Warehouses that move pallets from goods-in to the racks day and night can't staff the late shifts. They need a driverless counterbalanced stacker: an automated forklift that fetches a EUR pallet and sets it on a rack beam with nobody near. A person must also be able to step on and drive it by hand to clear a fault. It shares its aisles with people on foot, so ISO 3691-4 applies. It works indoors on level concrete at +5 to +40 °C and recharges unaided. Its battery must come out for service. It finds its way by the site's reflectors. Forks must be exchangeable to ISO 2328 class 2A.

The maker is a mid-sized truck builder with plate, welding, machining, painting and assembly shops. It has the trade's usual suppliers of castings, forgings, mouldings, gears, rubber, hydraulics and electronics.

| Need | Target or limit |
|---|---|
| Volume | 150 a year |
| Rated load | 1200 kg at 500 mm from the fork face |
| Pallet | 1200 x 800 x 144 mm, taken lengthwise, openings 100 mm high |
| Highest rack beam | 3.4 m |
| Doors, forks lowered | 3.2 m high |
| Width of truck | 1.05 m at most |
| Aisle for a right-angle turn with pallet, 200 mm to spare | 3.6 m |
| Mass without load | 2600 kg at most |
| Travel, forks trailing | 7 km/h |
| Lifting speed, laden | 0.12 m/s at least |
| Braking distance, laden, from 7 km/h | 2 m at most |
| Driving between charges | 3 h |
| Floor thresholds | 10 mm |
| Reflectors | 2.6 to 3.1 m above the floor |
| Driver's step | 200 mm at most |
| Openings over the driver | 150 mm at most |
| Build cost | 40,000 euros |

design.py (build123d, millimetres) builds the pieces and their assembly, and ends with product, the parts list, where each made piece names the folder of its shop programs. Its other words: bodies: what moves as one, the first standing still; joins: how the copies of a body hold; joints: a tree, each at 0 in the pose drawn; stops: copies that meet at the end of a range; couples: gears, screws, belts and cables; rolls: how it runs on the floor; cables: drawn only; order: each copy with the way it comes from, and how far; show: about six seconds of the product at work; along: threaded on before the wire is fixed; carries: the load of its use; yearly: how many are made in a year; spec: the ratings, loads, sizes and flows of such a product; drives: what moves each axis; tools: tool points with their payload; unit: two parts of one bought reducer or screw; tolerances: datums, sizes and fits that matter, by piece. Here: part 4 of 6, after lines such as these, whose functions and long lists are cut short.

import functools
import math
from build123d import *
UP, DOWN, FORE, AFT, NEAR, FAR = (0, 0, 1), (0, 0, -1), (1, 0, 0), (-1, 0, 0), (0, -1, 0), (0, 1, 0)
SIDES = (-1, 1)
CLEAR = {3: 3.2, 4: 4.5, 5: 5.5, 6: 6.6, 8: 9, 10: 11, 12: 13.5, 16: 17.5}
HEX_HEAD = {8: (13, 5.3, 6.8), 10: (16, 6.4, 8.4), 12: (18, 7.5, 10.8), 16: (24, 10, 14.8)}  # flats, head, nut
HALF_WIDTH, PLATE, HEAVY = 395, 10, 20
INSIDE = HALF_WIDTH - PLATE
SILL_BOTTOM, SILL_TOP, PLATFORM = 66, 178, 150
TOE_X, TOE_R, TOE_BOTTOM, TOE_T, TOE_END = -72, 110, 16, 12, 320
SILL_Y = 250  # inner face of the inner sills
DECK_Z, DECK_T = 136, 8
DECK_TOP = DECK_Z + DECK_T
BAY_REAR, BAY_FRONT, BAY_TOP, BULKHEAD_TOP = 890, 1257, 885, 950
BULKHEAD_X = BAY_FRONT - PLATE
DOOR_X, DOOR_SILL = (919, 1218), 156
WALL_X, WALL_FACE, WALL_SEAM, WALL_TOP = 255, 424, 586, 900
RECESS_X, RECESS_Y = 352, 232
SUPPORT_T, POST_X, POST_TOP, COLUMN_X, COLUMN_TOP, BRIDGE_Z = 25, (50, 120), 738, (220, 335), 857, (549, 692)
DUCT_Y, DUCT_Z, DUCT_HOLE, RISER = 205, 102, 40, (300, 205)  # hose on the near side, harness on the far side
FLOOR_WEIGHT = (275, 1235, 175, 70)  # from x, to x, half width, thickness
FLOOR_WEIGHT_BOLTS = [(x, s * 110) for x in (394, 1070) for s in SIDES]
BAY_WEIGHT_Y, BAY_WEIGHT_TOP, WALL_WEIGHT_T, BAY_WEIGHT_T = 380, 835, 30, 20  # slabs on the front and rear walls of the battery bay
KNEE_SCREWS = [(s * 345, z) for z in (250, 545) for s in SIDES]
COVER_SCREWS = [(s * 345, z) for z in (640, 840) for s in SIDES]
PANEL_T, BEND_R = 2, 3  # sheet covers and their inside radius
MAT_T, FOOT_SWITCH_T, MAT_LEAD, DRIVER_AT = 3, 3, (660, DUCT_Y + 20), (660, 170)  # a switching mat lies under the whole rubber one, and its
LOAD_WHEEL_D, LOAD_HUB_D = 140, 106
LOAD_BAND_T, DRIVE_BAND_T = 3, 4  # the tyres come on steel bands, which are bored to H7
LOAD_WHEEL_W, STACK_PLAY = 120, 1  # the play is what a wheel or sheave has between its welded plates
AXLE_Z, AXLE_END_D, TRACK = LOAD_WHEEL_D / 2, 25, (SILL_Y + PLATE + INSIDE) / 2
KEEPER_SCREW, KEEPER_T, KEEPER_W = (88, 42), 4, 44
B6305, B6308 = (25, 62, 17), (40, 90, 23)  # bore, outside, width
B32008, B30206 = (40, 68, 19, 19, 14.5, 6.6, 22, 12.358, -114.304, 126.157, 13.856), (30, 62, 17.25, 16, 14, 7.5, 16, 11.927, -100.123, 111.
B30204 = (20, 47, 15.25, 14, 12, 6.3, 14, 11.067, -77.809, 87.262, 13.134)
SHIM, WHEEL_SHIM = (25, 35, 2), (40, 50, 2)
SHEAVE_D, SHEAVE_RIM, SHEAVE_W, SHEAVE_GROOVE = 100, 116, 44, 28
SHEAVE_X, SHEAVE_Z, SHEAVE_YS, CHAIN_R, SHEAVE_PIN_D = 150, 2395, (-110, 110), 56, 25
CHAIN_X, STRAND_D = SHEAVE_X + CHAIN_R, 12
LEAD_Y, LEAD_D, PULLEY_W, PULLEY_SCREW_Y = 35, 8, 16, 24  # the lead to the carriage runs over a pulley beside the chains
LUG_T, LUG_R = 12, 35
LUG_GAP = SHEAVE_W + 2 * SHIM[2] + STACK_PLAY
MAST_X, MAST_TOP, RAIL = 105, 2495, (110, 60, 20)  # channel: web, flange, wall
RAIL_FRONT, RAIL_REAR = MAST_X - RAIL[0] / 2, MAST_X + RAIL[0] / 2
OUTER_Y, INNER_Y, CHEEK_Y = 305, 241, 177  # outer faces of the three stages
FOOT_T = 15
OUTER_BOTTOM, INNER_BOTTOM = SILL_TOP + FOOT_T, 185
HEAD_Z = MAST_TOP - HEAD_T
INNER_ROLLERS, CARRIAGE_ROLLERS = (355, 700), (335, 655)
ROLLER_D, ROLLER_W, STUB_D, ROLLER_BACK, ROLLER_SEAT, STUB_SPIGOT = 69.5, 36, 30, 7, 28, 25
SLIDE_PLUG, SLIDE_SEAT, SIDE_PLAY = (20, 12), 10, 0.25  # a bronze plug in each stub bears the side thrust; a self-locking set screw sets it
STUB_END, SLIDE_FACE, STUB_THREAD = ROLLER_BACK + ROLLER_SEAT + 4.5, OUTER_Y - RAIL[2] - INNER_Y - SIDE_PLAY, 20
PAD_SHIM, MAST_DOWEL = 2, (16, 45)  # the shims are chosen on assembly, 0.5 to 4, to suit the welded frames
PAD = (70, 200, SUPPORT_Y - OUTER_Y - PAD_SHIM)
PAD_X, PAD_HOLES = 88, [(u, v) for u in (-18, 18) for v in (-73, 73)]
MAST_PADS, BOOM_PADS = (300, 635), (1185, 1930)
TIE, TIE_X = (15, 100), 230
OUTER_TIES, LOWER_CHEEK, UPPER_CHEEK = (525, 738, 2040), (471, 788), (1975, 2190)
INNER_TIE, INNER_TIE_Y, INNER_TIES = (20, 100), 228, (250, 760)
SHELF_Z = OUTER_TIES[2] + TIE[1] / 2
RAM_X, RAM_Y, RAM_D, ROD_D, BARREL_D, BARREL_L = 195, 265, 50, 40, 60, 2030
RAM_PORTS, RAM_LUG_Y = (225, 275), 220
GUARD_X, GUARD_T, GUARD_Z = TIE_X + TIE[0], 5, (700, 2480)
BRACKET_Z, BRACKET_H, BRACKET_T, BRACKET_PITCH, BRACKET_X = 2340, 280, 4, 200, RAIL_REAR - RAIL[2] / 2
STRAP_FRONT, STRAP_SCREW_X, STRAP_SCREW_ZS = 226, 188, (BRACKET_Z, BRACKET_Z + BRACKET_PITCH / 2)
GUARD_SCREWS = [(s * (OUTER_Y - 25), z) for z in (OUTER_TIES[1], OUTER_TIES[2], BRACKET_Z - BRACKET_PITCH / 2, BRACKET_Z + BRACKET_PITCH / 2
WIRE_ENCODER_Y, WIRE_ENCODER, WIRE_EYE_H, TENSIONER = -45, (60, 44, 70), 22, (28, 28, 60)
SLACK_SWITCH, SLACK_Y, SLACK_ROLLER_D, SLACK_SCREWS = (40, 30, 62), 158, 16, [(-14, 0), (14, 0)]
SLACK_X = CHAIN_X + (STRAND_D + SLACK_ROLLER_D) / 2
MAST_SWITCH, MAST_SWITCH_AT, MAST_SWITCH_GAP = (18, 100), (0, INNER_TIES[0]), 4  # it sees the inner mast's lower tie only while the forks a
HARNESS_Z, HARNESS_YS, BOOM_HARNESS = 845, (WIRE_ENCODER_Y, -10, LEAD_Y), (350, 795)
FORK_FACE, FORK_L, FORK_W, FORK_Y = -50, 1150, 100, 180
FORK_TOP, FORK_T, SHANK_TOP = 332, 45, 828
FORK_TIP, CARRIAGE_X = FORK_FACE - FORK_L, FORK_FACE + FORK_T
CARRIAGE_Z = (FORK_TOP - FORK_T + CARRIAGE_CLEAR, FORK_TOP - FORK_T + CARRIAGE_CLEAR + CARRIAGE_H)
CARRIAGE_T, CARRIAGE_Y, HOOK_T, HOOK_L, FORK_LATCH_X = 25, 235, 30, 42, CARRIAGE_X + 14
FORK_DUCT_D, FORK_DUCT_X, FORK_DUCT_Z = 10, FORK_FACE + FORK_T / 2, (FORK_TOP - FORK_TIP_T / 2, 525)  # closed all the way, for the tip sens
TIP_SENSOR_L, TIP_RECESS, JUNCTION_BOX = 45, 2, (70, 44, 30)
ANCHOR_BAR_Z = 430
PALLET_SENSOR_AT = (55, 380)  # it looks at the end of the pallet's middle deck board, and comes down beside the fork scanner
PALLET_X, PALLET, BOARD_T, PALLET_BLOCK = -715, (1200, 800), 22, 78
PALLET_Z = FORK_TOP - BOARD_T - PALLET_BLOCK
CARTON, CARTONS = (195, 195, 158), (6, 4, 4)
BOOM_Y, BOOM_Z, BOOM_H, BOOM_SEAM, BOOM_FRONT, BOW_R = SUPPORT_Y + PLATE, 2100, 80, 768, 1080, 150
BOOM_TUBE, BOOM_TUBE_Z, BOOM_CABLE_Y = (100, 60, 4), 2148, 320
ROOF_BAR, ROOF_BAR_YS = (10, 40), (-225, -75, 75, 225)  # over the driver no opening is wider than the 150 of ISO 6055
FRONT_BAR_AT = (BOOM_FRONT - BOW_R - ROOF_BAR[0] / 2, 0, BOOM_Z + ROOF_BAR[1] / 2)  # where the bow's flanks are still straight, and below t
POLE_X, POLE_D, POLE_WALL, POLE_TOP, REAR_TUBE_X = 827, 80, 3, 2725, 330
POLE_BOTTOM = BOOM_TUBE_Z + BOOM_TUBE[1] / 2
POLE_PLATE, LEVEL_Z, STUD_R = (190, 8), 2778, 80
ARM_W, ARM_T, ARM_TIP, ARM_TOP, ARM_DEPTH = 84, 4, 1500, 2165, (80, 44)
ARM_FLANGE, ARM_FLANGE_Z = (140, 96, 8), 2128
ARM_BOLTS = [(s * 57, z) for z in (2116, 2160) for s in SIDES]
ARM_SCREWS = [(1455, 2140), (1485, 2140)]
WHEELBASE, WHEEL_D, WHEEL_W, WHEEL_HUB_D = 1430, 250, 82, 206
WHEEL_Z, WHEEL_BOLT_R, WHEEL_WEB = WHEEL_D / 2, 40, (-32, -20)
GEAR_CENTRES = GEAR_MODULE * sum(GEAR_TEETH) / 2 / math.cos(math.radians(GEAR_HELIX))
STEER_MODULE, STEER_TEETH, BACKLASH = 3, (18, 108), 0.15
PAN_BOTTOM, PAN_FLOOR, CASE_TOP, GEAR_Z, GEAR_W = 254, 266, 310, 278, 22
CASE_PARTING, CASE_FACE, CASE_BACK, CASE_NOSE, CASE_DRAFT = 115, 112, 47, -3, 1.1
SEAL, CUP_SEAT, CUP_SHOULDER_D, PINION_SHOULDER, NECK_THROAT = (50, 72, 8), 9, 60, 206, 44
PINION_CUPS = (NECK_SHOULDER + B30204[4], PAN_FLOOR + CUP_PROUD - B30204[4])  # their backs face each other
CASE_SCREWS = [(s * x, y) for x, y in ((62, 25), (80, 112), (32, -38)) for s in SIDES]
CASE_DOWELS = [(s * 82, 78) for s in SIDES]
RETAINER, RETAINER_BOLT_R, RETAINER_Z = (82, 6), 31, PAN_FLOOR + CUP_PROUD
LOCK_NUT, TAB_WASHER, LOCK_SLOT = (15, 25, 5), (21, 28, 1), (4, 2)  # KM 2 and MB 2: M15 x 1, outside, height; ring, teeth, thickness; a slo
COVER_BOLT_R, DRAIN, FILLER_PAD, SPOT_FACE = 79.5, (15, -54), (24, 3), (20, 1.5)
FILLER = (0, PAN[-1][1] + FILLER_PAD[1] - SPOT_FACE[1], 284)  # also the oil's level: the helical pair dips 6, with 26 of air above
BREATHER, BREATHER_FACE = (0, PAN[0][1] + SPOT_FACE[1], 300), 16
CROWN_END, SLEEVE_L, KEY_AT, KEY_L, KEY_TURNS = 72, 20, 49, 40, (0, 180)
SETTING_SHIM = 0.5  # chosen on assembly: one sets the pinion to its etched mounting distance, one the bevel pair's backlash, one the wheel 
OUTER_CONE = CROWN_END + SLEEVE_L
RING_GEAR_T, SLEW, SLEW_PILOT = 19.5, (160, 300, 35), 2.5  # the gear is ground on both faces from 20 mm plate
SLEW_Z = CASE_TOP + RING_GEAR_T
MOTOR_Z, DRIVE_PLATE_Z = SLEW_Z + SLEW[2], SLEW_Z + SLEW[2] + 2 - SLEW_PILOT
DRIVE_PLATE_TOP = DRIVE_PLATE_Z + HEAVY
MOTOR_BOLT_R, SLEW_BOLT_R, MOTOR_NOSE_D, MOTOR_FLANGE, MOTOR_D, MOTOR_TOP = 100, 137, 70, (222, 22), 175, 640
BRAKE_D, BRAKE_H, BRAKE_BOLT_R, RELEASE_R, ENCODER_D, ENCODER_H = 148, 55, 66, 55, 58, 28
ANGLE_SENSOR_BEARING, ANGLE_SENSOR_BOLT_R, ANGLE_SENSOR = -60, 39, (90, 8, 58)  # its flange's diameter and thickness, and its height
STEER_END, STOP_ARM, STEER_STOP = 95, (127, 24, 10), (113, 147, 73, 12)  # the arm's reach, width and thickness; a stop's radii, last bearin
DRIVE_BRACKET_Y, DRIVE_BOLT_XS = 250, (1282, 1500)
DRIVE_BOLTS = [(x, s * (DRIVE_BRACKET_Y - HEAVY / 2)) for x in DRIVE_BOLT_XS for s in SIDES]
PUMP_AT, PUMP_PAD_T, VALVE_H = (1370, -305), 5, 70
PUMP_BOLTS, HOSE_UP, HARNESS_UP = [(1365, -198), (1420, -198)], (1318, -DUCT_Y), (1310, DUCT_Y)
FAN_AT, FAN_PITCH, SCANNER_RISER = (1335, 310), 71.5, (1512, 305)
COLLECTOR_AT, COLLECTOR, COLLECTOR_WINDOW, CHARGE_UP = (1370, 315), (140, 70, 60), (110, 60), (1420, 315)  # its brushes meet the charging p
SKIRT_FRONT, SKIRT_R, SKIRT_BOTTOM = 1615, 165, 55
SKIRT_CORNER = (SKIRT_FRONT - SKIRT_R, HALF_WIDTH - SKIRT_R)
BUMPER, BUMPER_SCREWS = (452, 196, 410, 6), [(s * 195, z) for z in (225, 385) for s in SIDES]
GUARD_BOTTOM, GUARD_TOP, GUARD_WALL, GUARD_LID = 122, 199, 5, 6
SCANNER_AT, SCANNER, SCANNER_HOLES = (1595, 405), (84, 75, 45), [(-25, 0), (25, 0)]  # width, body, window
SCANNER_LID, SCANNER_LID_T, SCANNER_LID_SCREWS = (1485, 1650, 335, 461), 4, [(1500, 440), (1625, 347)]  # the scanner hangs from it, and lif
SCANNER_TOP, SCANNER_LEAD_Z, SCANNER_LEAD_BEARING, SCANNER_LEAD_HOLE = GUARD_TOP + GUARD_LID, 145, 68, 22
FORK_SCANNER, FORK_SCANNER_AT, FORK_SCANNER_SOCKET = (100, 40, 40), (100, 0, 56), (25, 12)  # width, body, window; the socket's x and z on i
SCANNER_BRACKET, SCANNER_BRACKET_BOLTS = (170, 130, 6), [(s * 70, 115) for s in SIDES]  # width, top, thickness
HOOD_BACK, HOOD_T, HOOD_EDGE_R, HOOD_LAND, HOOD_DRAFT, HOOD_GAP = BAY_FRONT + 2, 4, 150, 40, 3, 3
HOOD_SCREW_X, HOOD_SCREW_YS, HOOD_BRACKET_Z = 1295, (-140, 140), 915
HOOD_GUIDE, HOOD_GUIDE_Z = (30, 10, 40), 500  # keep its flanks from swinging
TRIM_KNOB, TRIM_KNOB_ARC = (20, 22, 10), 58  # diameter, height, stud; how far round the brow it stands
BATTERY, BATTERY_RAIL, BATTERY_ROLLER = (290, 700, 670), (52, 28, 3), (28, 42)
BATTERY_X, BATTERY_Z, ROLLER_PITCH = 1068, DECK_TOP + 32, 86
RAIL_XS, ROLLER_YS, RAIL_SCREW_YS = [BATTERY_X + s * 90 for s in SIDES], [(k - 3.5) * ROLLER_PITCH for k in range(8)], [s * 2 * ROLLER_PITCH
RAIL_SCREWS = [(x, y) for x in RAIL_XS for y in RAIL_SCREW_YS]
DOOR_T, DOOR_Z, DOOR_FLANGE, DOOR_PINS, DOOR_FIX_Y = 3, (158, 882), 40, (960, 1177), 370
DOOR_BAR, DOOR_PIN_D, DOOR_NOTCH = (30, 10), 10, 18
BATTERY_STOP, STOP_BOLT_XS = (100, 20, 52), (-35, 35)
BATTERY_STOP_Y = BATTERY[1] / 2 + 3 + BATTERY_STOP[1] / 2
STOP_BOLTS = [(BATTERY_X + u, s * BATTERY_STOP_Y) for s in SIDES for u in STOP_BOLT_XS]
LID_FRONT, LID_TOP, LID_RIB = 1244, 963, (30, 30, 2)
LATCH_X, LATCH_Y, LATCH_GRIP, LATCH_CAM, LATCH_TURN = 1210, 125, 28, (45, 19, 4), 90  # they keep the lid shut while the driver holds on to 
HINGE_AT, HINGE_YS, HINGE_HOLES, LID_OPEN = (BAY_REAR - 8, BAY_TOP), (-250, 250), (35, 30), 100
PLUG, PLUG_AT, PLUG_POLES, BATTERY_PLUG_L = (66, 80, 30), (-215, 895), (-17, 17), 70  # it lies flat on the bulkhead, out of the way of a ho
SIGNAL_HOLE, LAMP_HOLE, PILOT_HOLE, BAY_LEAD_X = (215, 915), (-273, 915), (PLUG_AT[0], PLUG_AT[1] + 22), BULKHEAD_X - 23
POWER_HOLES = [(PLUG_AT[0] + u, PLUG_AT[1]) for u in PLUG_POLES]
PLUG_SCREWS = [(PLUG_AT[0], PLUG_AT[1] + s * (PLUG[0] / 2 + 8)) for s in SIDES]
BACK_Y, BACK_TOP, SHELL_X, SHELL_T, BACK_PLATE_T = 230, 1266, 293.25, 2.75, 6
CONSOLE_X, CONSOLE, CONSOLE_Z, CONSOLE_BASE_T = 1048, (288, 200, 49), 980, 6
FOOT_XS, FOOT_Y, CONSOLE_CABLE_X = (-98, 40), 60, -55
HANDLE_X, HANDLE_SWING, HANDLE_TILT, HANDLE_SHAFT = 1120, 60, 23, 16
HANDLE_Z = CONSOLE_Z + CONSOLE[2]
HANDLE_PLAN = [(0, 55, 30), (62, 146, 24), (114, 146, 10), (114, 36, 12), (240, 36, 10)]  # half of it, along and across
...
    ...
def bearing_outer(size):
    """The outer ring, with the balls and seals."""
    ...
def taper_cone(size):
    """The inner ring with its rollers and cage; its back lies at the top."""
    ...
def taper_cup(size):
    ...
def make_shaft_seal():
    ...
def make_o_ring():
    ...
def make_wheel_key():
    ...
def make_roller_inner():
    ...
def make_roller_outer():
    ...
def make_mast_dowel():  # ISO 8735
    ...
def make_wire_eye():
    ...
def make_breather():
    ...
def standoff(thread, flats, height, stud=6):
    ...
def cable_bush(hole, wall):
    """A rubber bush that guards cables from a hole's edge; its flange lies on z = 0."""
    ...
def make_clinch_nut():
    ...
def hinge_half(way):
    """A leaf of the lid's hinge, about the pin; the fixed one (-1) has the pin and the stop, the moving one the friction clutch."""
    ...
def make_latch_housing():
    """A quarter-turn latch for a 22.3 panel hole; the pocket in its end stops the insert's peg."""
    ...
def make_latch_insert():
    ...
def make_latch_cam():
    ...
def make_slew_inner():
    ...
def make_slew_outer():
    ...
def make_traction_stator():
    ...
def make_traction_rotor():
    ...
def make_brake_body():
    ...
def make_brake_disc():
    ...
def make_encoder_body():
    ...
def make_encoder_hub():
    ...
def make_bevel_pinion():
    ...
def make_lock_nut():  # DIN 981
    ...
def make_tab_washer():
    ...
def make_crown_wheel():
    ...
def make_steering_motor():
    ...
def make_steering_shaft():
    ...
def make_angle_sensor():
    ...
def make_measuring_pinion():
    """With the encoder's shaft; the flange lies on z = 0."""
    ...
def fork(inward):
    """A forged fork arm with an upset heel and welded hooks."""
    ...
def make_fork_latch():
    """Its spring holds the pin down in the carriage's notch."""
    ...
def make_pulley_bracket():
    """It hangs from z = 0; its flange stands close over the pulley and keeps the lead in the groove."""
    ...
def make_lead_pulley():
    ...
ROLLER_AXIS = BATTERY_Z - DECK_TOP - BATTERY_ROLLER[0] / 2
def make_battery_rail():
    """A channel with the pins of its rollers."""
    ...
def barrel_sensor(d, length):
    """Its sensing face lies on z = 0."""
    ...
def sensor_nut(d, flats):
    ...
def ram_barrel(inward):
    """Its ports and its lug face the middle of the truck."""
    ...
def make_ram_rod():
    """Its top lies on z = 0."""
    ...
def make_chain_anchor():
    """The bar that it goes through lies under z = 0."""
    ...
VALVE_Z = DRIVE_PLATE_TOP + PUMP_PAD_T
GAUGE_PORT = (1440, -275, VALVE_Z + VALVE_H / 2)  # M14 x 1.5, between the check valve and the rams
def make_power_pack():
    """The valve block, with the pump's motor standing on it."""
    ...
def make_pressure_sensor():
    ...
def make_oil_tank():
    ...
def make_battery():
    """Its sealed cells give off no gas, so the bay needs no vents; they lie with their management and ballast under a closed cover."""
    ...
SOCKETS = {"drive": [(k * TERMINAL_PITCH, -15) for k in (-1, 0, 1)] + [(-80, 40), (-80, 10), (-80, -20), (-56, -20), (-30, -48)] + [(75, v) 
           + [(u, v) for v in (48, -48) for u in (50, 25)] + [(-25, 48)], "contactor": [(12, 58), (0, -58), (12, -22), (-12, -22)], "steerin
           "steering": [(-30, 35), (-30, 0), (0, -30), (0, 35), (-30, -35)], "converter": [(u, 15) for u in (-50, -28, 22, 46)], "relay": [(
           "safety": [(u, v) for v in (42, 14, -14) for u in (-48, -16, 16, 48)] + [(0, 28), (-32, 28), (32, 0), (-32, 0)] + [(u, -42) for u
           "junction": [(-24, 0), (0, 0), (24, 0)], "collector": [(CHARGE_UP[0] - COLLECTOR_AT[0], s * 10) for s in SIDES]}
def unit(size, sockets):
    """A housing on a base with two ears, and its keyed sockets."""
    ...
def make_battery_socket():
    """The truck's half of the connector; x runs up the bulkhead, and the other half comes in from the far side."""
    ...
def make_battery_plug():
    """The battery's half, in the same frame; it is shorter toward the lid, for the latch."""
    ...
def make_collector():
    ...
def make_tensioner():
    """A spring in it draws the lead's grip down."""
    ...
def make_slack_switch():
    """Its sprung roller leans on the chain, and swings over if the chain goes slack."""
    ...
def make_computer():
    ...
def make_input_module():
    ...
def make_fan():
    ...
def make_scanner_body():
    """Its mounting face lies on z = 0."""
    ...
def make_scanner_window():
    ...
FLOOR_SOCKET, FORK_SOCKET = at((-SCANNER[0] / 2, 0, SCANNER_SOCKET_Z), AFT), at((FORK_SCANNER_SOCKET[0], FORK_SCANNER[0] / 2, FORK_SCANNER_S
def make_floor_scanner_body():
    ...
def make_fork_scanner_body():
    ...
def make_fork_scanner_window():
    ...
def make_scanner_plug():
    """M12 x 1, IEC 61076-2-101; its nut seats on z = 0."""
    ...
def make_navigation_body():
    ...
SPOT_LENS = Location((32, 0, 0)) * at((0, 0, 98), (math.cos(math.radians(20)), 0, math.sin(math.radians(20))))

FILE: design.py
def make_spot_lamp():
    """It hangs from z = 0 toward +z; its plug reaches up into the control bar."""
    with BuildPart() as lamp:
        boss(18, [(0, 0)], 25, DOWN)
        extrude(rectangle(-18, 22, -SPOT_SCREW_Y - 10, SPOT_SCREW_Y + 10, 8), SPOT_FOOT_T)
        holes(CLEAR[6], [(0, s * SPOT_SCREW_Y) for s in SIDES])
        extrude(outline([(-18, 0), (22, 0), (32, 62), (-5, 62)], Plane.XZ), 22, both=True)
        with Locations(SPOT_LENS):
            add(turned([(0, -30), (36, -30, 8), (48, -10), (48, 28), (0, 28)]))
    return lamp.part


def make_spot_lens():
    return turned([(0, 28), (45, 28), (45, 30), (30, 33), (0, 33)])


def make_pallet():
    length, width = PALLET
    lanes = [(-350, 100), (0, 145), (350, 100)]
    with BuildPart() as pallet:
        for y, w in lanes:
            block(-length / 2, length / 2, y - w / 2, y + w / 2, 0, BOARD_T)
            for x in (-527.5, 0, 527.5):
                block(x - 72.5, x + 72.5, y - w / 2, y + w / 2, BOARD_T, BOARD_T + PALLET_BLOCK)
        for x in (-527.5, 0, 527.5):
            block(x - 72.5, x + 72.5, -width / 2, width / 2, BOARD_T + PALLET_BLOCK, 2 * BOARD_T + PALLET_BLOCK)
        for y, w in ((-327.5, 145), (-164, 100), (0, 145), (164, 100), (327.5, 145)):
            block(-length / 2, length / 2, y - w / 2, y + w / 2, 2 * BOARD_T + PALLET_BLOCK, 3 * BOARD_T + PALLET_BLOCK)
    return pallet.part


def make_cartons():
    (a, b, c), (nx, ny, nz) = CARTON, CARTONS
    with BuildPart() as stack:
        block(4 - nx * a / 2, nx * a / 2 - 4, 4 - ny * b / 2, ny * b / 2 - 4, 0, nz * c - 4)
        with Locations(*[(0, 0, k * c) for k in range(nz)]):
            with GridLocations(a, b, nx, ny):
                Box(a - 3, b - 3, c - 3, align=(Align.CENTER, Align.CENTER, Align.MIN))
    return stack.part


# ================================================================ places
def copies(piece, places):
    return [place * piece for place in places]


def bushes(name):
    hole, wall, _, places = BUSHES[name]
    return copies(cable_bush(hole, wall), places)


def driven(piece, points, out, frame=Location()):
    """Fasteners at points, their heads toward out."""
    return [frame * at(p, out) * piece for p in points]


def from_sides(piece, y, points):
    """Fasteners at (x, z) on both sides of the truck, their heads outward."""
    return [at((x, s * y, z), (0, s, 0)) * piece for s in SIDES for x, z in points]


def on_face(x, points):
    return [(x, y, z) for y, z in points]


def on_level(z, points):
    return [(x, y, z) for x, y in points]


def lifted(places, height):
    return [place * Location((0, 0, height)) for place in places]


def on_panel(name):
    return across(PANEL_X) * Location(UNITS[name][0])


UNIT, QUARTER = Location((WHEELBASE, 0, 0)), Location((0, 0, 0), (0, 0, 90))
BEVEL_SHAFT, ROTOR = UNIT * Location((0, GEAR_CENTRES, 0)) * QUARTER, UNIT * QUARTER
STEERING_SHAFT = Location((*STEER_AT, 0))
OUTER_BEARING = UNIT * at((0, OUTER_CONE + B30206[2], WHEEL_Z), NEAR, UP)
PINION_BEARINGS = [BEVEL_SHAFT * at((0, 0, z), way, FORE) for z, way in zip(PINION_CUPS, (DOWN, UP))]
GEAR_ENDS = [UNIT * at((0, 0, GEAR_Z - 1), DOWN), STEERING_SHAFT * at((0, 0, CASE_TOP + 1), DOWN)]
LOAD_WHEELS = [at((0, s * TRACK - LOAD_WHEEL_W / 2, AXLE_Z), FAR) for s in SIDES]
SHEAVES = [at((SHEAVE_X, y - SHEAVE_W / 2, SHEAVE_Z), FAR) for y in SHEAVE_YS]
WHEEL_BEARINGS = [place * level(z) for place in LOAD_WHEELS for z in (0, LOAD_WHEEL_W - B6308[2])]
HUB_BEARINGS = [place * level(z) for place in SHEAVES for z in (0, SHEAVE_W - B6305[2])]
SHEAVE_PINS = [at((SHEAVE_X, y - s * (LUG_GAP / 2 + LUG_T), SHEAVE_Z), (0, s, 0)) for y, s in zip(SHEAVE_YS, SIDES)]
ROLLER_POINTS = [(MAST_X, s * y, z) for y, heights in ((INNER_Y, INNER_ROLLERS), (CHEEK_Y, CARRIAGE_ROLLERS)) for s in SIDES for z in heights]
ROLLERS = [at(p, (0, math.copysign(1, p[1]), 0)) for p in ROLLER_POINTS]
ANCHORS = [Location((SHEAVE_X + way * CHAIN_R, y, z + HEAVY)) for way, z in ((1, SHELF_Z), (-1, ANCHOR_BAR_Z)) for y in SHEAVE_YS]
SHELF_TOP, BOX_AT = SHELF_Z + HEAVY, (SHEAVE_X - CHAIN_R, LEAD_Y, ANCHOR_BAR_Z + HEAVY)
LOWER_PADS, UPPER_PADS = ([at((PAD_X, s * OUTER_Y, z), (0, s, 0), FORE) for s in SIDES for z in heights] for heights in (MAST_PADS, BOOM_PADS))
ON_MAST_SWITCH = at((RAIL_REAR + INNER_TIE[0] + MAST_SWITCH_GAP, *MAST_SWITCH_AT), FORE)
STRAP_SCREWS = [(STRAP_SCREW_X, z) for z in STRAP_SCREW_ZS]
ON_ANGLE_SENSOR, ON_PLUG, MOTOR_FLANGE_TOP = Location((*ANGLE_SENSOR_AT, DRIVE_PLATE_TOP)), at((BULKHEAD_X, *PLUG_AT), AFT, UP), MOTOR_Z + MOTOR_FLANGE[1]
STUDS = ring_of(STUD_R, 3, 0, (POLE_X, 0))
NAVIGATION = Location((POLE_X, 0, LEVEL_Z + POLE_PLATE[1]))
FLOOR_SCANNERS, ON_FORK_SCANNER = [at((SCANNER_AT[0], s * SCANNER_AT[1], SCANNER_TOP), DOWN, FORE) for s in SIDES], Location(FORK_SCANNER_AT)
SCANNER_PLUGS = [place * FLOOR_SOCKET for place in FLOOR_SCANNERS] + [ON_FORK_SCANNER * FORK_SOCKET]
HINGES = [Location((HINGE_AT[0], y, HINGE_AT[1])) for y in HINGE_YS]
ON_CONSOLE, HANDLE = Location((CONSOLE_X, 0, CONSOLE_Z)), Location((HANDLE_X, 0, HANDLE_Z))
HEAD = HANDLE * SHELLS
GRIP_SEAT = on_wall(0, GRIP_AT[2] - 6, HANDLE_T)
GRIP_SCREWS = [HEAD * place for s in SIDES for place in (at((HANDLE_PLAN[-2][0] + GRIP_SEAT, s * GRIP_AT[1], GRIP_AT[2]), AFT), at((GRIP_AT[0], s * (HANDLE_PLAN[-1][1] + GRIP_SEAT), GRIP_AT[2]), (0, -s, 0)))]
SENSOR = Location((HANDLE_X, 0, CONSOLE_Z + CONSOLE_BASE_T))
LATCHES = [Location((LATCH_X, s * LATCH_Y, LID_TOP)) for s in SIDES]
OIL_PLUGS = [UNIT * at((DRAIN[0], CASE_FACE + 10, WHEEL_Z + DRAIN[1]), FAR), UNIT * at(FILLER, FAR)]
IN_BAR = Location(BAR_AT)
STOPS = [IN_BAR * at((STOP_X, s * (BAR_Y + BAR_CAP_T), BUTTON_Z), (0, s, 0)) for s in SIDES]
CAP_FIXINGS = [IN_BAR * at((BAR_CAP_SCREW[0], s * BAR_CAP_SCREW[1], k * BAR[1] / 2), (0, 0, k)) for s in SIDES for k in SIDES]
SIDE_LAMPS = [IN_BAR * at((SIDE_LAMP_X, s * (BAR_Y + BAR_CAP_T), BUTTON_Z), (0, s, 0)) for s in SIDES]
FRONT_LAMPS = [IN_BAR * at((BAR[0] / 2, s * FRONT_LAMP_Y, BUTTON_Z), FORE) for s in SIDES]
SOUNDER, DISPLAY = IN_BAR * at((BAR[0] / 2, 0, BUTTON_Z), FORE), IN_BAR * at((-BAR[0] / 2, 0, 0), AFT, UP)
ANTENNAS, SPOT = [IN_BAR * at((0, s * ANTENNA_Y, BAR[1] / 2)) for s in SIDES], IN_BAR * at((SPOT_X, 0, -BAR[1] / 2), DOWN, FORE)
KEY_SWITCH = IN_BAR * at((-BAR[0] / 2, KEY_SWITCH_Y, 0), AFT, UP)
BOARD_POINTS = [(BOARD_AT[0] + u, BOARD_AT[1] + v) for u, v in BOARD_HOLES]
TO_SCANNERS = [Vector(1, 0).rotate(Axis.Z, s * SCANNER_LEAD_BEARING) for s in SIDES]
STALK_MOUTH = Vector(-STALK_WAY.X, 0, -STALK_WAY.Y)

BUSHES = {  # hole, wall, the piece that it sits in, and places
    "Lid grommet": (20, PANEL_T, "Battery lid-1", [at((CONSOLE_X + CONSOLE_CABLE_X, 0, LID_TOP))]),
    "Console grommet": (20, CONSOLE_BASE_T, "Console base-1", [at((CONSOLE_X + CONSOLE_CABLE_X, 0, CONSOLE_Z + CONSOLE_BASE_T))]),
    "Boom grommet": (25, BOOM_TUBE[2], "Boom tube-1", [at((POLE_X - BOOM_TUBE[0] / 2, BOOM_CABLE_Y, BOOM_TUBE_Z), AFT), at((POLE_X + BOOM_TUBE[0] / 2, 0, BOOM_TUBE_Z), FORE), at((POLE_X, 0, POLE_BOTTOM))]),
    "Bow grommet": (20, PLATE + ARM_FLANGE[2], "Boom bow-1", [at((BOOM_FRONT - PLATE, 0, BOOM_TUBE_Z - 4), AFT)]),
    "Wall grommet": (25, PLATE, "Wall plate-1", [at((WALL_X, *BOOM_HARNESS), AFT)]),
    "Deck grommet": (DUCT_HOLE, DECK_T, "Deck-1", [at((*RISER, DECK_TOP))]),
    "Tie grommet": (DUCT_HOLE, HEAVY, "Front tie-1", [at((WALL_X - HEAVY, s * DUCT_Y, DUCT_Z), AFT) for s in SIDES]),
    "Bulkhead grommet": (DUCT_HOLE, PLATE, "Front bulkhead-1", [at((BAY_FRONT, y, z), FORE) for y, z in ((-DUCT_Y, DUCT_Z), (DUCT_Y, DUCT_Z), SIGNAL_HOLE)]),
    "Power grommet": (22, PLATE, "Front bulkhead-1", [at(p, FORE) for p in on_face(BAY_FRONT, POWER_HOLES)]),
    "Lamp grommet": (22, PLATE, "Front bulkhead-1", [at((BAY_FRONT, *LAMP_HOLE), FORE)]),
    "Pilot grommet": (12, PLATE, "Front bulkhead-1", [at((BAY_FRONT, *PILOT_HOLE), FORE)]),
    "Skirt grommet": (SCANNER_LEAD_HOLE, PLATE, "Skirt-1", [at(Vector(SKIRT_CORNER[0], s * SKIRT_CORNER[1], SCANNER_LEAD_Z) + way * SKIRT_R, way) for s, way in zip(SIDES, TO_SCANNERS)]),
    "Harness grommet": (36, HEAVY, "Drive plate-1", [at((*p, DRIVE_PLATE_TOP)) for p in (HOSE_UP, HARNESS_UP, CHARGE_UP)]),
    "Riser grommet": (22, HEAVY, "Drive plate-1", [at((SCANNER_RISER[0], s * SCANNER_RISER[1], DRIVE_PLATE_TOP)) for s in SIDES]),
    "Bar grommet": (20, PANEL_T + CROSS_TUBE[2], "Control bar-1", [at((STALK_X, s * BAR_CABLE_Y, BAR_AT[2] - BAR[1] / 2 + PANEL_T)) for s in SIDES])}
SHELL_GAP = RECESS_X - BACK_PLATE_T - SHELL_X - SHELL_T

if __name__ == "__main__":
    button_m6x12, cover_screw, clinch_nut = button_screw(6, 12), washer_screw(14, 18), make_clinch_nut()
    assembly = Compound(children=[
        *copies(make_side_plate(), both_sides(HALF_WIDTH, PLATE)),  # Side plate
        *copies(make_toe_plate(), both_sides(INSIDE + TOE_T, TOE_T)),  # Toe plate
        *copies(make_door_post(), both_sides(HALF_WIDTH, PLATE)),  # Door post
        *copies(make_inner_sill(), both_sides(SILL_Y + PLATE, PLATE)),  # Inner sill
        *copies(make_toe_cover(), both_sides(INSIDE, INSIDE - SILL_Y - PLATE)),  # Toe cover
        *copies(make_mast_seat(), both_ways(SILL_TOP - HEAVY, HEAVY)),  # Mast seat
        across(WALL_X - HEAVY) * make_front_tie(),  # Front tie-1
        level(DECK_Z) * make_deck(),  # Deck-1
        across(WALL_X) * make_wall_plate(),  # Wall plate-1
        level(WALL_TOP - DECK_T) * make_wall_top(),  # Wall top-1
        across(RECESS_X - BACK_PLATE_T) * make_backrest_plate(),  # Backrest plate-1
        *driven(make_panel_post(), on_face(WALL_X + PLATE, KNEE_SCREWS + COVER_SCREWS), FORE),  # Panel post
        *copies(make_mast_support(), both_sides(HALF_WIDTH, SUPPORT_T)),  # Mast support
        across(BAY_REAR) * make_rear_bulkhead(),  # Rear bulkhead-1
        across(BULKHEAD_X) * make_front_bulkhead(),  # Front bulkhead-1
        *copies(make_battery_rail(), [Location((x, 0, DECK_TOP)) for x in RAIL_XS]),  # Battery rail
        *driven(ring(10.1, BATTERY_ROLLER[0], -BATTERY_ROLLER[1] / 2, BATTERY_ROLLER[1] / 2), [(x, y, DECK_TOP + ROLLER_AXIS) for x in RAIL_XS for y in ROLLER_YS], FORE),  # Battery roller
        *driven(button_screw(8, 10), on_level(DECK_TOP + BATTERY_RAIL[2], RAIL_SCREWS), UP),  # Rail screw
        *copies(make_door_bar(), [Location((0, s * DOOR_FIX_Y, DOOR_Z[1] - DOOR_T)) for s in SIDES]),  # Door bar
        *copies(make_hood_guide(), [Location((BAY_FRONT, s * (HALF_WIDTH - 1.5 - HOOD_T - HOOD_GUIDE[1] / 2), HOOD_GUIDE_Z)) for s in SIDES]),  # Hood guide
        *copies(make_drive_bracket(), both_sides(DRIVE_BRACKET_Y, HEAVY)),  # Drive bracket
        *copies(make_bumper_floor(), both_ways(SKIRT_BOTTOM - PLATE, PLATE)),  # Bumper floor
        Location() * make_skirt(),  # Skirt-1
        *copies(make_guard_wrap(), both_ways(GUARD_BOTTOM, GUARD_TOP - GUARD_BOTTOM)),  # Guard wrap
        *copies(make_guard_top(), both_ways(GUARD_TOP, GUARD_LID)),  # Guard top
        across(SKIRT_FRONT) * make_bumper_plate(),  # Bumper plate-1
        *driven(button_screw(8, 16), on_face(SKIRT_FRONT + BUMPER[3], BUMPER_SCREWS), FORE),  # Bumper screw
        level(DECK_Z - FLOOR_WEIGHT[3]) * make_floor_weight(),  # Floor counterweight-1
        across(BULKHEAD_X - WALL_WEIGHT_T) * make_wall_weight(),  # Wall counterweight-1
        across(BAY_REAR + PLATE) * make_bay_weight(),  # Bay counterweight-1
        *driven(hex_bolt(16, 35), on_level(DECK_TOP, FLOOR_WEIGHT_BOLTS), UP),  # Counterweight bolt
        level(DECK_TOP + FOOT_SWITCH_T) * make_mat(),  # Mat-1
        level(DECK_TOP) * make_foot_switch(),  # Foot switch-1
        # load wheels and sheaves
        *copies(make_load_hub(), LOAD_WHEELS),  # Load wheel hub
        *copies(tyre(LOAD_HUB_D, LOAD_BAND_T, LOAD_WHEEL_D, LOAD_WHEEL_W), lifted(LOAD_WHEELS, LOAD_WHEEL_W / 2)),  # Load tyre
        *copies(tyre_band(LOAD_HUB_D, LOAD_BAND_T, LOAD_WHEEL_W), lifted(LOAD_WHEELS, LOAD_WHEEL_W / 2)),  # Load tyre band
        *copies(make_wheel_sleeve(), lifted(LOAD_WHEELS, B6308[2])),  # Wheel sleeve
        *copies(bearing_inner(B6308), WHEEL_BEARINGS),  # Load bearing inner ring
        *copies(bearing_outer(B6308), WHEEL_BEARINGS),  # Load bearing outer ring
        *copies(ring(WHEEL_SHIM[0] + 0.1, WHEEL_SHIM[1], 0, WHEEL_SHIM[2]), [place * level(z) for place in LOAD_WHEELS for z in (-WHEEL_SHIM[2], LOAD_WHEEL_W)]),  # Wheel washer
        *copies(make_sheave(), SHEAVES),  # Sheave
        *copies(make_sheave_sleeve(), lifted(SHEAVES, B6305[2])),  # Sheave sleeve
        *copies(bearing_inner(B6305), HUB_BEARINGS),  # Hub bearing inner ring
        *copies(bearing_outer(B6305), HUB_BEARINGS),  # Hub bearing outer ring
        *copies(ring(SHIM[0] + 0.1, SHIM[1], 0, SHIM[2]), [place * level(z) for place in SHEAVES for z in (-SHIM[2], SHEAVE_W)]),  # Support washer
        *copies(make_axle(), [at((0, s * SILL_Y, AXLE_Z), (0, s, 0), FORE) for s in SIDES]),  # Axle
        *copies(make_axle_keeper(), both_sides(SILL_Y, KEEPER_T)),  # Axle keeper
        *from_sides(button_screw(8, 12), KEEPER_T - SILL_Y, [KEEPER_SCREW])[::-1],  # Keeper screw
        *copies(make_sheave_pin(), SHEAVE_PINS),  # Sheave pin
        *copies(circlip(23.9, 1.2), lifted(SHEAVE_PINS, PIN_GRIP + 0.05)),  # Pin circlip
        Location((SHEAVE_X, LEAD_Y, HEAD_Z)) * make_pulley_bracket(),  # Pulley bracket-1
        at((SHEAVE_X, LEAD_Y, SHEAVE_Z), FAR) * make_lead_pulley(),  # Lead pulley-1
        *driven(socket_screw(8, 20), on_level(HEAD_Z - 6, PULLEY_SCREWS), DOWN),  # Pulley screw
        # outer mast
        *copies(make_outer_rail(), [Location((MAST_X, s * OUTER_Y, OUTER_BOTTOM), (0, 0, 90 + 90 * s)) for s in SIDES]),  # Outer rail
        *copies(make_mast_foot(), both_ways(SILL_TOP, FOOT_T)),  # Mast foot
        *copies(make_mast_pad(), LOWER_PADS),  # Mast pad
        *copies(make_boom_pad(), UPPER_PADS),  # Boom pad
        *copies(make_pad_shim(), lifted(LOWER_PADS + UPPER_PADS, PAD[2])),  # Pad shim
        *from_sides(make_mast_dowel(), HALF_WIDTH - MAST_DOWEL[1], [(PAD_X, z) for z in MAST_PADS]),  # Mast dowel
        *copies(make_lower_cheek(), both_sides(OUTER_Y + PLATE, PLATE)),  # Lower cheek
        *copies(make_upper_cheek(), both_sides(OUTER_Y + PLATE, PLATE)),  # Upper cheek
        *copies(make_outer_tie(), [across(TIE_X) * Location((0, z)) for z in OUTER_TIES]),  # Outer tie
        level(SHELF_Z) * make_anchor_shelf(),  # Anchor shelf-1
        *from_sides(button_screw(10, 45), HALF_WIDTH, pad_holes(MAST_PADS)),  # Mast screw
        *copies(make_guard_bracket(), [Location((0, s * OUTER_Y, BRACKET_Z), (90 - 90 * s, 0, 0)) for s in SIDES]),  # Guard bracket
        *copies(make_bracket_strap(), both_sides(OUTER_Y + BRACKET_T, BRACKET_T)),  # Bracket strap
        *from_sides(button_m6x12, OUTER_Y + BRACKET_T, STRAP_SCREWS),  # Strap screw
        *from_sides(hex_bolt(8, 16), OUTER_Y + BRACKET_T, [(BRACKET_X, BRACKET_Z + k * BRACKET_PITCH / 2) for k in SIDES]),  # Bracket bolt
        across(GUARD_X) * make_mast_guard(),  # Mast guard-1
        *driven(washer_screw(16, 18), on_face(GUARD_X + GUARD_T, GUARD_SCREWS), FORE),  # Guard screw
        Location((RAM_X, -RAM_Y, OUTER_BOTTOM)) * ram_barrel(1),  # Near ram barrel-1
        Location((RAM_X, RAM_Y, OUTER_BOTTOM)) * ram_barrel(-1),  # Far ram barrel-1
        *copies(make_ram_rod(), [Location((RAM_X, s * RAM_Y, HEAD_Z)) for s in SIDES]),  # Ram rod
        *driven(hex_bolt(10, 30), [(GUARD_X, s * RAM_LUG_Y, OUTER_TIES[2]) for s in SIDES], FORE),  # Ram bolt
        *driven(hex_bolt(12, 45), [(RAM_X, s * RAM_Y, MAST_TOP) for s in SIDES], UP),  # Rod bolt
        *copies(make_chain_anchor(), ANCHORS),  # Chain anchor
        *copies(hex_nut(16), ANCHORS + lifted(ANCHORS, -HEAVY - HEX_HEAD[16][2])),  # Anchor nut
        Location((CHAIN_X, WIRE_ENCODER_Y, SHELF_TOP)) * QUARTER * unit(WIRE_ENCODER, SOCKETS["wire"]),  # Height encoder-1
        at((CHAIN_X, WIRE_ENCODER_Y, HEAD_Z), DOWN) * make_wire_eye(),  # Wire eye-1
        Location((CHAIN_X, LEAD_Y, SHELF_TOP)) * QUARTER * make_tensioner(),  # Lead tensioner-1
        *copies(make_slack_switch(), [at((SLACK_X, s * SLACK_Y, SHELF_TOP), UP, (0, -s, 0)) for s in SIDES]),  # Slack chain switch
        *driven(socket_screw(5, 30), on_level(SHELF_Z, SLACK_SCREW_POINTS), DOWN),  # Switch screw
        ON_MAST_SWITCH * barrel_sensor(*MAST_SWITCH),  # Mast switch-1
        at((WALL_X + PLATE, *MAST_SWITCH_AT), FORE) * sensor_nut(MAST_SWITCH[0], 24),  # Mast switch nut-1
        # inner mast, carriage and forks
        *copies(make_inner_rail(), [Location((MAST_X, s * INNER_Y, INNER_BOTTOM), (0, 0, 90 + 90 * s)) for s in SIDES]),  # Inner rail
        *copies(make_inner_tie(), [across(RAIL_REAR) * Location((0, z)) for z in INNER_TIES]),  # Inner tie
        level(HEAD_Z) * make_head_plate(),  # Head plate-1
        *copies(make_sheave_lug(), [side(y + edge) for y in SHEAVE_YS for edge in (-LUG_GAP / 2, LUG_GAP / 2 + LUG_T)]),  # Sheave lug
        *copies(make_roller_stub(), ROLLERS),  # Roller stub
        *copies(make_slide_plug(), lifted(ROLLERS, SLIDE_FACE - SLIDE_PLUG[1])),  # Slide plug
        *copies(set_screw(10, 20), [place * at((0, 0, SLIDE_FACE - SLIDE_PLUG[1] - 20), DOWN) for place in ROLLERS]),  # Plug set screw
        *copies(make_roller_inner(), ROLLERS),  # Mast roller inner ring
        *copies(make_roller_outer(), ROLLERS),  # Mast roller outer ring
        *copies(circlip(28.6, 1.5), lifted(ROLLERS, ROLLER_BACK + ROLLER_SEAT + 0.05)),  # Roller circlip
        across(CARRIAGE_X) * make_carriage_plate(),  # Carriage plate-1
        *copies(make_carriage_cheek(), both_sides(CHEEK_Y, HEAVY)),  # Carriage cheek
        Location((SHEAVE_X - CHAIN_R, 0, ANCHOR_BAR_Z)) * make_anchor_bar(),  # Anchor bar-1
        Location((0, -FORK_Y, 0)) * fork(1),  # Near fork-1
        Location((0, FORK_Y, 0)) * fork(-1),  # Far fork-1
        *driven(make_fork_latch(), [(FORK_LATCH_X, s * FORK_Y, CARRIAGE_Z[1] + HOOK_T) for s in SIDES], UP),  # Fork latch
        *driven(barrel_sensor(12, TIP_SENSOR_L), [(FORK_TIP + TIP_RECESS, s * FORK_Y, FORK_DUCT_Z[0]) for s in SIDES], FORE),  # Fork tip sensor
        Location(BOX_AT) * QUARTER * unit(JUNCTION_BOX, SOCKETS["junction"]),  # Junction box-1
        at((CARRIAGE_X - 5, *PALLET_SENSOR_AT), FORE) * barrel_sensor(18, 60),  # Pallet sensor-1
        at((CARRIAGE_X, *PALLET_SENSOR_AT), AFT) * sensor_nut(18, 24),  # Pallet sensor nut-1
        Location((PALLET_X, 0, PALLET_Z)) * make_pallet(),  # Pallet-1
        Location((PALLET_X + 12, 0, FORK_TOP + 2 * BOARD_T)) * make_cartons(),  # Cartons-1
        # boom
        *copies(make_boom_side(), both_sides(BOOM_Y, PLATE)),  # Boom side
        Location() * make_boom_bow(),  # Boom bow-1
        *copies(make_boom_tube(), [Location((x, 0, BOOM_TUBE_Z)) for x in (POLE_X, REAR_TUBE_X)]),  # Boom tube
        *copies(make_roof_bar(), [Location(((POLE_X + REAR_TUBE_X) / 2, y, BOOM_TUBE_Z)) for y in ROOF_BAR_YS]),  # Roof bar
        Location(FRONT_BAR_AT) * make_front_roof_bar(),  # Front roof bar-1
        *from_sides(hex_bolt(10, 30), BOOM_Y, pad_holes(BOOM_PADS[:1])),  # Boom bolt
        *from_sides(button_screw(10, 30), BOOM_Y, pad_holes(BOOM_PADS[1:])),  # Boom screw
        Location((POLE_X, 0, POLE_BOTTOM)) * make_pole(),  # Pole-1
        Location((POLE_X, 0, POLE_TOP)) * make_pole_plate(),  # Pole plate-1
        Location((POLE_X, 0, LEVEL_Z)) * make_levelling_plate(),  # Levelling plate-1
        *driven(turned(shank(8, 70) + [(0, 0)]), on_level(POLE_TOP + 71, STUDS), UP),  # Levelling stud
        *driven(hex_nut(8), [(*p, z) for z in (POLE_TOP + POLE_PLATE[1], LEVEL_Z - HEX_HEAD[8][2], LEVEL_Z + POLE_PLATE[1]) for p in STUDS], UP),  # Levelling nut
        NAVIGATION * make_navigation_body(),  # Navigation scanner base-1
        NAVIGATION * turned([(0, 32), (38, 32), (36, 48), (28, 56), (0, 56)]),  # Navigation scanner neck-1
        NAVIGATION * turned([(0, 56), (27, 56), (27, 102, 4), (0, 102)]),  # Navigation scanner head-1
        *driven(socket_screw(6, 16), on_level(LEVEL_Z, ring_of(34, 3, 60, (POLE_X, 0))), DOWN),  # Navigation screw
        Location() * make_boom_arm(),  # Boom arm-1
        across(BOOM_FRONT) * make_arm_flange(),  # Arm flange-1
        *driven(hex_bolt(8, 16), on_face(BOOM_FRONT + ARM_FLANGE[2], ARM_BOLTS), FORE),  # Arm bolt
        *copies(make_tip_cheek(), both_sides(ARM_W / 2 + ARM_T, ARM_T)),  # Tip cheek
        *from_sides(button_m6x12, ARM_W / 2 + ARM_T, ARM_SCREWS + TIP_SCREWS),  # Tip screw
        TIP_SCANNER * make_scanner_body(),  # Obstacle scanner body-1
        TIP_SCANNER * make_scanner_window(),  # Obstacle scanner window-1
        # drive unit
        UNIT * make_gear_case(),  # Gear case-1
        UNIT * along_axle(CASE_FACE) * make_case_cover(),  # Case cover-1
        UNIT * along_axle(CASE_FACE - 3.5) * make_o_ring(),  # Cover seal-1
        *driven(socket_screw(6, 20), [(x, CASE_FACE + 10, WHEEL_Z + z) for x, z in ring_of(COVER_BOLT_R, 6)], FAR, UNIT),  # Cover screw
        *copies(ring(10.2, 14, 0, 1), OIL_PLUGS),  # Plug seal
        *copies(hex_bolt(10, 12), lifted(OIL_PLUGS, 1)),  # Oil plug
        UNIT * at(BREATHER, NEAR, FORE) * make_breather(),  # Breather-1
        UNIT * along_axle(CASE_NOSE) * make_shaft_seal(),  # Shaft seal-1
        UNIT * along_axle(0) * make_wheel_shaft(),  # Wheel shaft-1
        *copies(make_wheel_key(), [UNIT * along_axle(0) * Location((0, 0, 0), (0, 0, turn)) for turn in KEY_TURNS]),  # Wheel key
        UNIT * along_axle(CUP_SEAT) * taper_cone(B32008),  # Wheel bearing cone-1
        UNIT * along_axle(CUP_SEAT) * taper_cup(B32008),  # Wheel bearing cup-1
        OUTER_BEARING * taper_cone(B30206),  # Cover bearing cone-1
        OUTER_BEARING * taper_cup(B30206),  # Cover bearing cup-1
        UNIT * along_axle(OUTER_CONE + B30206[2]) * ring(50, 61.9, 0, SETTING_SHIM),  # Bearing shim-1

        UNIT * along_axle(CONE_END) * ring(40.1, 50, 0, SETTING_SHIM),  # Crown shim-1
        UNIT * along_axle(0) * make_crown_wheel(),  # Crown wheel-1
        UNIT * along_axle(CROWN_END) * make_crown_sleeve(),  # Crown sleeve-1
        UNIT * along_axle(OUTER_CONE + B30206[3]) * ring(13, 37, 0, 3),  # Shaft washer-1
        UNIT * along_axle(OUTER_CONE + B30206[3] + 3) * hex_bolt(12, 25),  # Shaft bolt-1
        UNIT * along_axle(0) * make_wheel_hub(),  # Drive wheel hub-1
        UNIT * along_axle(0) * tyre(WHEEL_HUB_D, DRIVE_BAND_T, WHEEL_D, WHEEL_W),  # Drive tyre-1
        UNIT * along_axle(0) * tyre_band(WHEEL_HUB_D, DRIVE_BAND_T, WHEEL_W),  # Drive tyre band-1
        *driven(hex_bolt(12, 25), on_level(WHEEL_WEB[0], ring_of(WHEEL_BOLT_R, 5)), DOWN, UNIT * along_axle(0)),  # Wheel bolt
        BEVEL_SHAFT * make_bevel_pinion(),  # Bevel pinion-1
        BEVEL_SHAFT * level(PINION_SHOULDER) * ring(20.1, 28, -SETTING_SHIM, 0),  # Pinion shim-1
        *copies(taper_cone(B30204), PINION_BEARINGS),  # Pinion bearing inner ring
        *copies(taper_cup(B30204), PINION_BEARINGS),  # Pinion bearing outer ring
        BEVEL_SHAFT * level(PINION_SHOULDER + B30204[3]) * make_pinion_sleeve(),  # Pinion sleeve-1
        BEVEL_SHAFT * level(PINION_CUPS[0]) * make_cup_spacer(),  # Cup spacer-1
        BEVEL_SHAFT * level(RETAINER_Z) * make_bearing_retainer(),  # Bearing retainer-1
        *driven(button_screw(6, 16), on_level(RETAINER_Z + RETAINER[1], RETAINERS), UP, UNIT),  # Retaining screw
        BEVEL_SHAFT * level(GEAR_Z) * make_helical_wheel(),  # Helical wheel-1
        BEVEL_SHAFT * level(GEAR_Z + GEAR_W) * make_tab_washer(),  # Tab washer-1
        BEVEL_SHAFT * level(GEAR_Z + GEAR_W + TAB_WASHER[2]) * make_lock_nut(),  # Pinion nut-1
        ROTOR * level(GEAR_Z - 1) * make_motor_pinion(),  # Motor pinion-1
        STEERING_SHAFT * level(CASE_TOP + 1) * make_steering_pinion(),  # Steering pinion-1
        *copies(make_end_washer(), GEAR_ENDS),  # End washer
        *copies(button_screw(6, 16), lifted(GEAR_ENDS, 4)),  # End screw
        UNIT * level(CASE_TOP) * make_ring_gear(),  # Steering gear-1
        *driven(socket_screw(10, 25), on_level(SLEW_Z - 11, CASE_SCREWS), UP, UNIT),  # Case screw
        *driven(dowel(8, 20), on_level(CASE_TOP - 10, CASE_DOWELS), UP, UNIT),  # Case dowel
        UNIT * level(SLEW_Z) * make_slew_inner(),  # Slewing ring inner-1
        UNIT * level(SLEW_Z) * make_slew_outer(),  # Slewing ring outer-1
        Location((*SLEW_DOWEL_AT, DRIVE_PLATE_Z + SLEW_PILOT - 10)) * dowel(8, 20),  # Slewing dowel-1
        *copies(make_steering_stop(), [UNIT * level(DRIVE_PLATE_TOP), UNIT * at((0, 0, DRIVE_PLATE_TOP + STEER_STOP[3]), DOWN, AFT)]),  # Steering stop
        *driven(socket_screw(10, 45), on_level(DRIVE_PLATE_TOP + STEER_STOP[3], SLEW_BOLTS[:4]) + on_level(DRIVE_PLATE_TOP, SLEW_BOLTS[4:]), UP, UNIT),  # Slewing screw
        UNIT * make_traction_stator(),  # Traction motor stator-1
        ROTOR * make_traction_rotor(),  # Traction motor rotor-1
        *driven(socket_screw(10, 70), on_level(MOTOR_FLANGE_TOP, MOTOR_BOLTS[:3]), UP, UNIT),  # Motor screw
        UNIT * level(MOTOR_FLANGE_TOP) * make_stop_arm(),  # Stop arm-1
        *driven(socket_screw(10, 80), on_level(MOTOR_FLANGE_TOP + STOP_ARM[2], MOTOR_BOLTS[3:]), UP, UNIT),  # Stop arm screw
        UNIT * level(MOTOR_TOP) * make_brake_body(),  # Brake body-1
        ROTOR * level(MOTOR_TOP) * make_brake_disc(),  # Brake disc-1
        *driven(socket_screw(6, 65), on_level(MOTOR_TOP + BRAKE_H, ring_of(BRAKE_BOLT_R, 3, 60)), UP, UNIT),  # Brake screw
        UNIT * level(MOTOR_TOP + BRAKE_H) * make_encoder_body(),  # Motor encoder body-1
        ROTOR * level(MOTOR_TOP + BRAKE_H) * make_encoder_hub(),  # Motor encoder hub-1
        *driven(socket_screw(4, 12), on_level(MOTOR_TOP + BRAKE_H + 3, ring_of(36, 2, 90)), UP, UNIT),  # Encoder screw
        STEERING_SHAFT * level(DRIVE_PLATE_TOP) * make_steering_motor(),  # Steering motor case-1
        STEERING_SHAFT * level(DRIVE_PLATE_TOP) * make_steering_shaft(),  # Steering motor shaft-1
        *driven(socket_screw(8, 25), on_level(DRIVE_PLATE_TOP + 12, STEER_BOLTS), UP),  # Steering motor screw
        ON_ANGLE_SENSOR * make_angle_sensor(),  # Steering angle sensor-1
        ON_ANGLE_SENSOR * Location((0, 0, 0), (0, 0, 180 / STEER_TEETH[0])) * make_measuring_pinion(),  # Measuring pinion-1
        *driven(button_screw(5, 16), on_level(DRIVE_PLATE_TOP + ANGLE_SENSOR[1], ANGLE_SENSOR_BOLTS), UP),  # Angle sensor screw
        level(DRIVE_PLATE_Z) * make_drive_plate(),  # Drive plate-1
        *driven(hex_bolt(12, 40), on_level(DRIVE_PLATE_TOP, DRIVE_BOLTS), UP),  # Drive plate bolt
        # hydraulics and electrics
        level(DRIVE_PLATE_TOP) * make_pump_pad(),  # Pump pad-1
        *driven(ring(8.4, 12, 0, PUMP_PAD_T), on_level(DRIVE_PLATE_TOP, PUMP_BOLTS), UP),  # Pump spacer
        Location() * make_power_pack(),  # Power pack-1
        Location() * make_oil_tank(),  # Oil tank-1
        at(GAUGE_PORT, FORE) * make_pressure_sensor(),  # Pressure sensor-1
        *driven(socket_screw(8, 90), on_level(VALVE_Z + VALVE_H, PUMP_BOLTS), UP),  # Pump screw
        across(BAY_FRONT) * make_controller_panel(),  # Controller panel-1
        *driven(socket_screw(8, 16), on_face(PANEL_X, PANEL_BOLTS), FORE),  # Panel screw
        on_panel("drive") * unit(UNITS["drive"][1], SOCKETS["drive"]),  # Drive controller-1
        on_panel("contactor") * unit(UNITS["contactor"][1], SOCKETS["contactor"]),  # Main contactor-1
        on_panel("fuse") * unit(UNITS["fuse"][1], SOCKETS["fuse"]),  # Main fuse-1
        on_panel("steering fuse") * unit(UNITS["steering fuse"][1], SOCKETS["steering fuse"]),  # Steering fuse-1
        on_panel("steering") * unit(UNITS["steering"][1], SOCKETS["steering"]),  # Steering controller-1
        on_panel("safety") * unit(UNITS["safety"][1], SOCKETS["safety"]),  # Safety controller-1
        on_panel("converter") * unit(UNITS["converter"][1], SOCKETS["converter"]),  # Converter-1
        on_panel("relay") * unit(UNITS["relay"][1], SOCKETS["relay"]),  # Key relay-1
        across(WALL_X + PLATE) * Location(COMPUTER[0]) * make_computer(),  # Vehicle computer-1
        across(WALL_X + PLATE) * Location(INPUT_MODULE[0]) * make_input_module(),  # Safety input module-1
        ON_PLUG * make_battery_socket(),  # Battery socket-1
        ON_PLUG * make_battery_plug(),  # Battery plug-1
        Location((*COLLECTOR_AT, SKIRT_BOTTOM)) * make_collector(),  # Charging collector-1
        *driven(button_screw(5, 10), on_face(PANEL_X + 4, [p for size in UNITS.values() for p in ears(*size)]) + on_face(WALL_X + PLATE + 4, ears(*COMPUTER) + ears(*INPUT_MODULE)), FORE),  # Unit screw
        *driven(button_screw(5, 10), on_face(BULKHEAD_X - 4, PLUG_SCREWS), AFT),  # Unit screw
        *driven(button_screw(5, 10), on_level(SHELF_TOP + 4, SHELF_SCREWS) + [(BOX_AT[0], y, BOX_AT[2] + 4) for y in BOX_SCREWS] + on_level(SKIRT_BOTTOM + 4, ears(COLLECTOR_AT, COLLECTOR)), UP),  # Unit screw
        across(PANEL_X + STANDOFF_H) * Location(BOARD_AT) * make_signal_board(),  # Signal board-1
        *bushes("Lid grommet"),  # Lid grommet
        *bushes("Console grommet"),  # Console grommet
        *bushes("Boom grommet"),  # Boom grommet
        *bushes("Bow grommet"),  # Bow grommet
        *bushes("Wall grommet"),  # Wall grommet
        *bushes("Deck grommet"),  # Deck grommet
        *bushes("Tie grommet"),  # Tie grommet
        *bushes("Power grommet"),  # Power grommet
        *bushes("Lamp grommet"),  # Lamp grommet
        *bushes("Pilot grommet"),  # Pilot grommet
        *bushes("Skirt grommet"),  # Skirt grommet
        *bushes("Bar grommet"),  # Bar grommet
        *driven(cable_bush(STALK_D - 5, 8), [(STALK_FOOT[0], s * STALK_Y, STALK_FOOT[1]) for s in SIDES], STALK_MOUTH),  # Stalk bush
        *bushes("Bulkhead grommet"),  # Bulkhead grommet
        *bushes("Harness grommet"),  # Harness grommet
        *bushes("Riser grommet"),  # Riser grommet
        *driven(standoff(3, 5.5, STANDOFF_H), on_face(PANEL_X, BOARD_POINTS), FORE),  # Board standoff
        *driven(socket_screw(3, 6), on_face(PANEL_X + STANDOFF_H + BOARD[2], BOARD_POINTS), FORE),  # Board screw
        Location((*FAN_AT, DRIVE_PLATE_TOP)) * make_fan(),  # Fan-1
        *driven(socket_screw(4, 35), on_level(DRIVE_PLATE_TOP + 25, FAN_SCREWS), UP),  # Fan screw
        *copies(make_floor_scanner_body(), FLOOR_SCANNERS),  # Floor scanner body
        *copies(make_scanner_window(), FLOOR_SCANNERS),  # Floor scanner window
        *copies(make_scanner_lid(), both_ways(SCANNER_TOP, SCANNER_LID_T)),  # Scanner lid
        *copies(button_m6x12, [place * at((*p, -SCANNER_LID_T), DOWN) for place in FLOOR_SCANNERS for p in SCANNER_HOLES]),  # Scanner screw
        *driven(button_m6x12, [(x, s * y, SCANNER_TOP + SCANNER_LID_T) for s in SIDES for x, y in SCANNER_LID_SCREWS], UP),  # Scanner lid screw
        Location() * make_scanner_bracket(),  # Scanner bracket-1
        *driven(socket_screw(8, 20), on_face(WALL_X - HEAVY - SCANNER_BRACKET[2], SCANNER_BRACKET_BOLTS), AFT),  # Scanner bracket screw
        ON_FORK_SCANNER * make_fork_scanner_body(),  # Fork scanner body-1
        ON_FORK_SCANNER * make_fork_scanner_window(),  # Fork scanner window-1
        *driven(button_screw(6, 16), on_level(-SCANNER_BRACKET[2], SCANNER_HOLES), DOWN, ON_FORK_SCANNER),  # Fork scanner screw
        *copies(make_scanner_plug(), SCANNER_PLUGS),  # Scanner plug
        Location((BATTERY_X, 0, BATTERY_Z)) * make_battery(),  # Battery-1
        *copies(make_battery_stop(), [Location((BATTERY_X, s * BATTERY_STOP_Y, DECK_TOP)) for s in SIDES]),  # Battery stop
        *driven(hex_bolt(8, 60), on_level(DECK_TOP + BATTERY_STOP[2], STOP_BOLTS), UP),  # Stop bolt
        # covers
        Location() * make_hood(),  # Hood-1
        Location() * make_hood_trim(),  # Hood trim-1
        on_trim(TRIM_KNOB_ARC) * make_trim_knob(),  # Trim knob-1
        Location() * make_hood_bracket(),  # Hood bracket-1
        *driven(button_m6x12, [(BAY_FRONT + DOOR_T, s * 90, HOOD_BRACKET_Z) for s in SIDES], FORE),  # Hood bracket screw
        *copies(cover_screw, [on_hood(HOOD_SCREW_X, y) for y in HOOD_SCREW_YS]),  # Hood screw
        *copies(make_battery_door(), [Location((sum(DOOR_X) / 2, 0, 0), (0, 0, 90 - 90 * s)) for s in SIDES]),  # Battery door
        *driven(dowel(DOOR_PIN_D, 28), [(x, s * DOOR_FIX_Y, DECK_Z - 1) for s in SIDES for x in DOOR_PINS], UP),  # Door pin
        *driven(button_m6x12, [(x, s * DOOR_FIX_Y, DOOR_Z[1]) for s in SIDES for x in DOOR_PINS], UP),  # Door screw
        Location() * make_battery_lid(),  # Battery lid-1
        *copies(make_lid_rib(), [Location((CONSOLE_X + x, 0, LID_TOP - PANEL_T - LID_RIB[1] / 2)) for x in FOOT_XS]),  # Lid rib
        *copies(make_latch_housing(), [place * Location((0, 0, 0), (0, 0, min(s * LATCH_TURN, 0))) for place, s in zip(LATCHES, SIDES)]),  # Latch housing
        *copies(make_latch_insert(), LATCHES),  # Latch insert
        *copies(make_latch_cam(), LATCHES),  # Latch cam
        *copies(sensor_nut(22, 27), lifted(LATCHES, -PANEL_T - 4)),  # Latch nut
        *copies(washer_screw(12, 15), [place * at((0, 0, -LATCH_GRIP - LATCH_CAM[2]), DOWN) for place in LATCHES]),  # Latch screw
        *copies(hinge_half(-1), HINGES),  # Hinge fixed leaf
        *copies(hinge_half(1), HINGES),  # Hinge moving leaf
        *driven(button_m6x12, on_face(BAY_REAR - 4, hinge_holes(-1) + hinge_holes(1)), AFT),  # Hinge screw
        *driven(clinch_nut, on_face(BAY_REAR + PANEL_T, hinge_holes(1)), FORE),  # Clinch nut
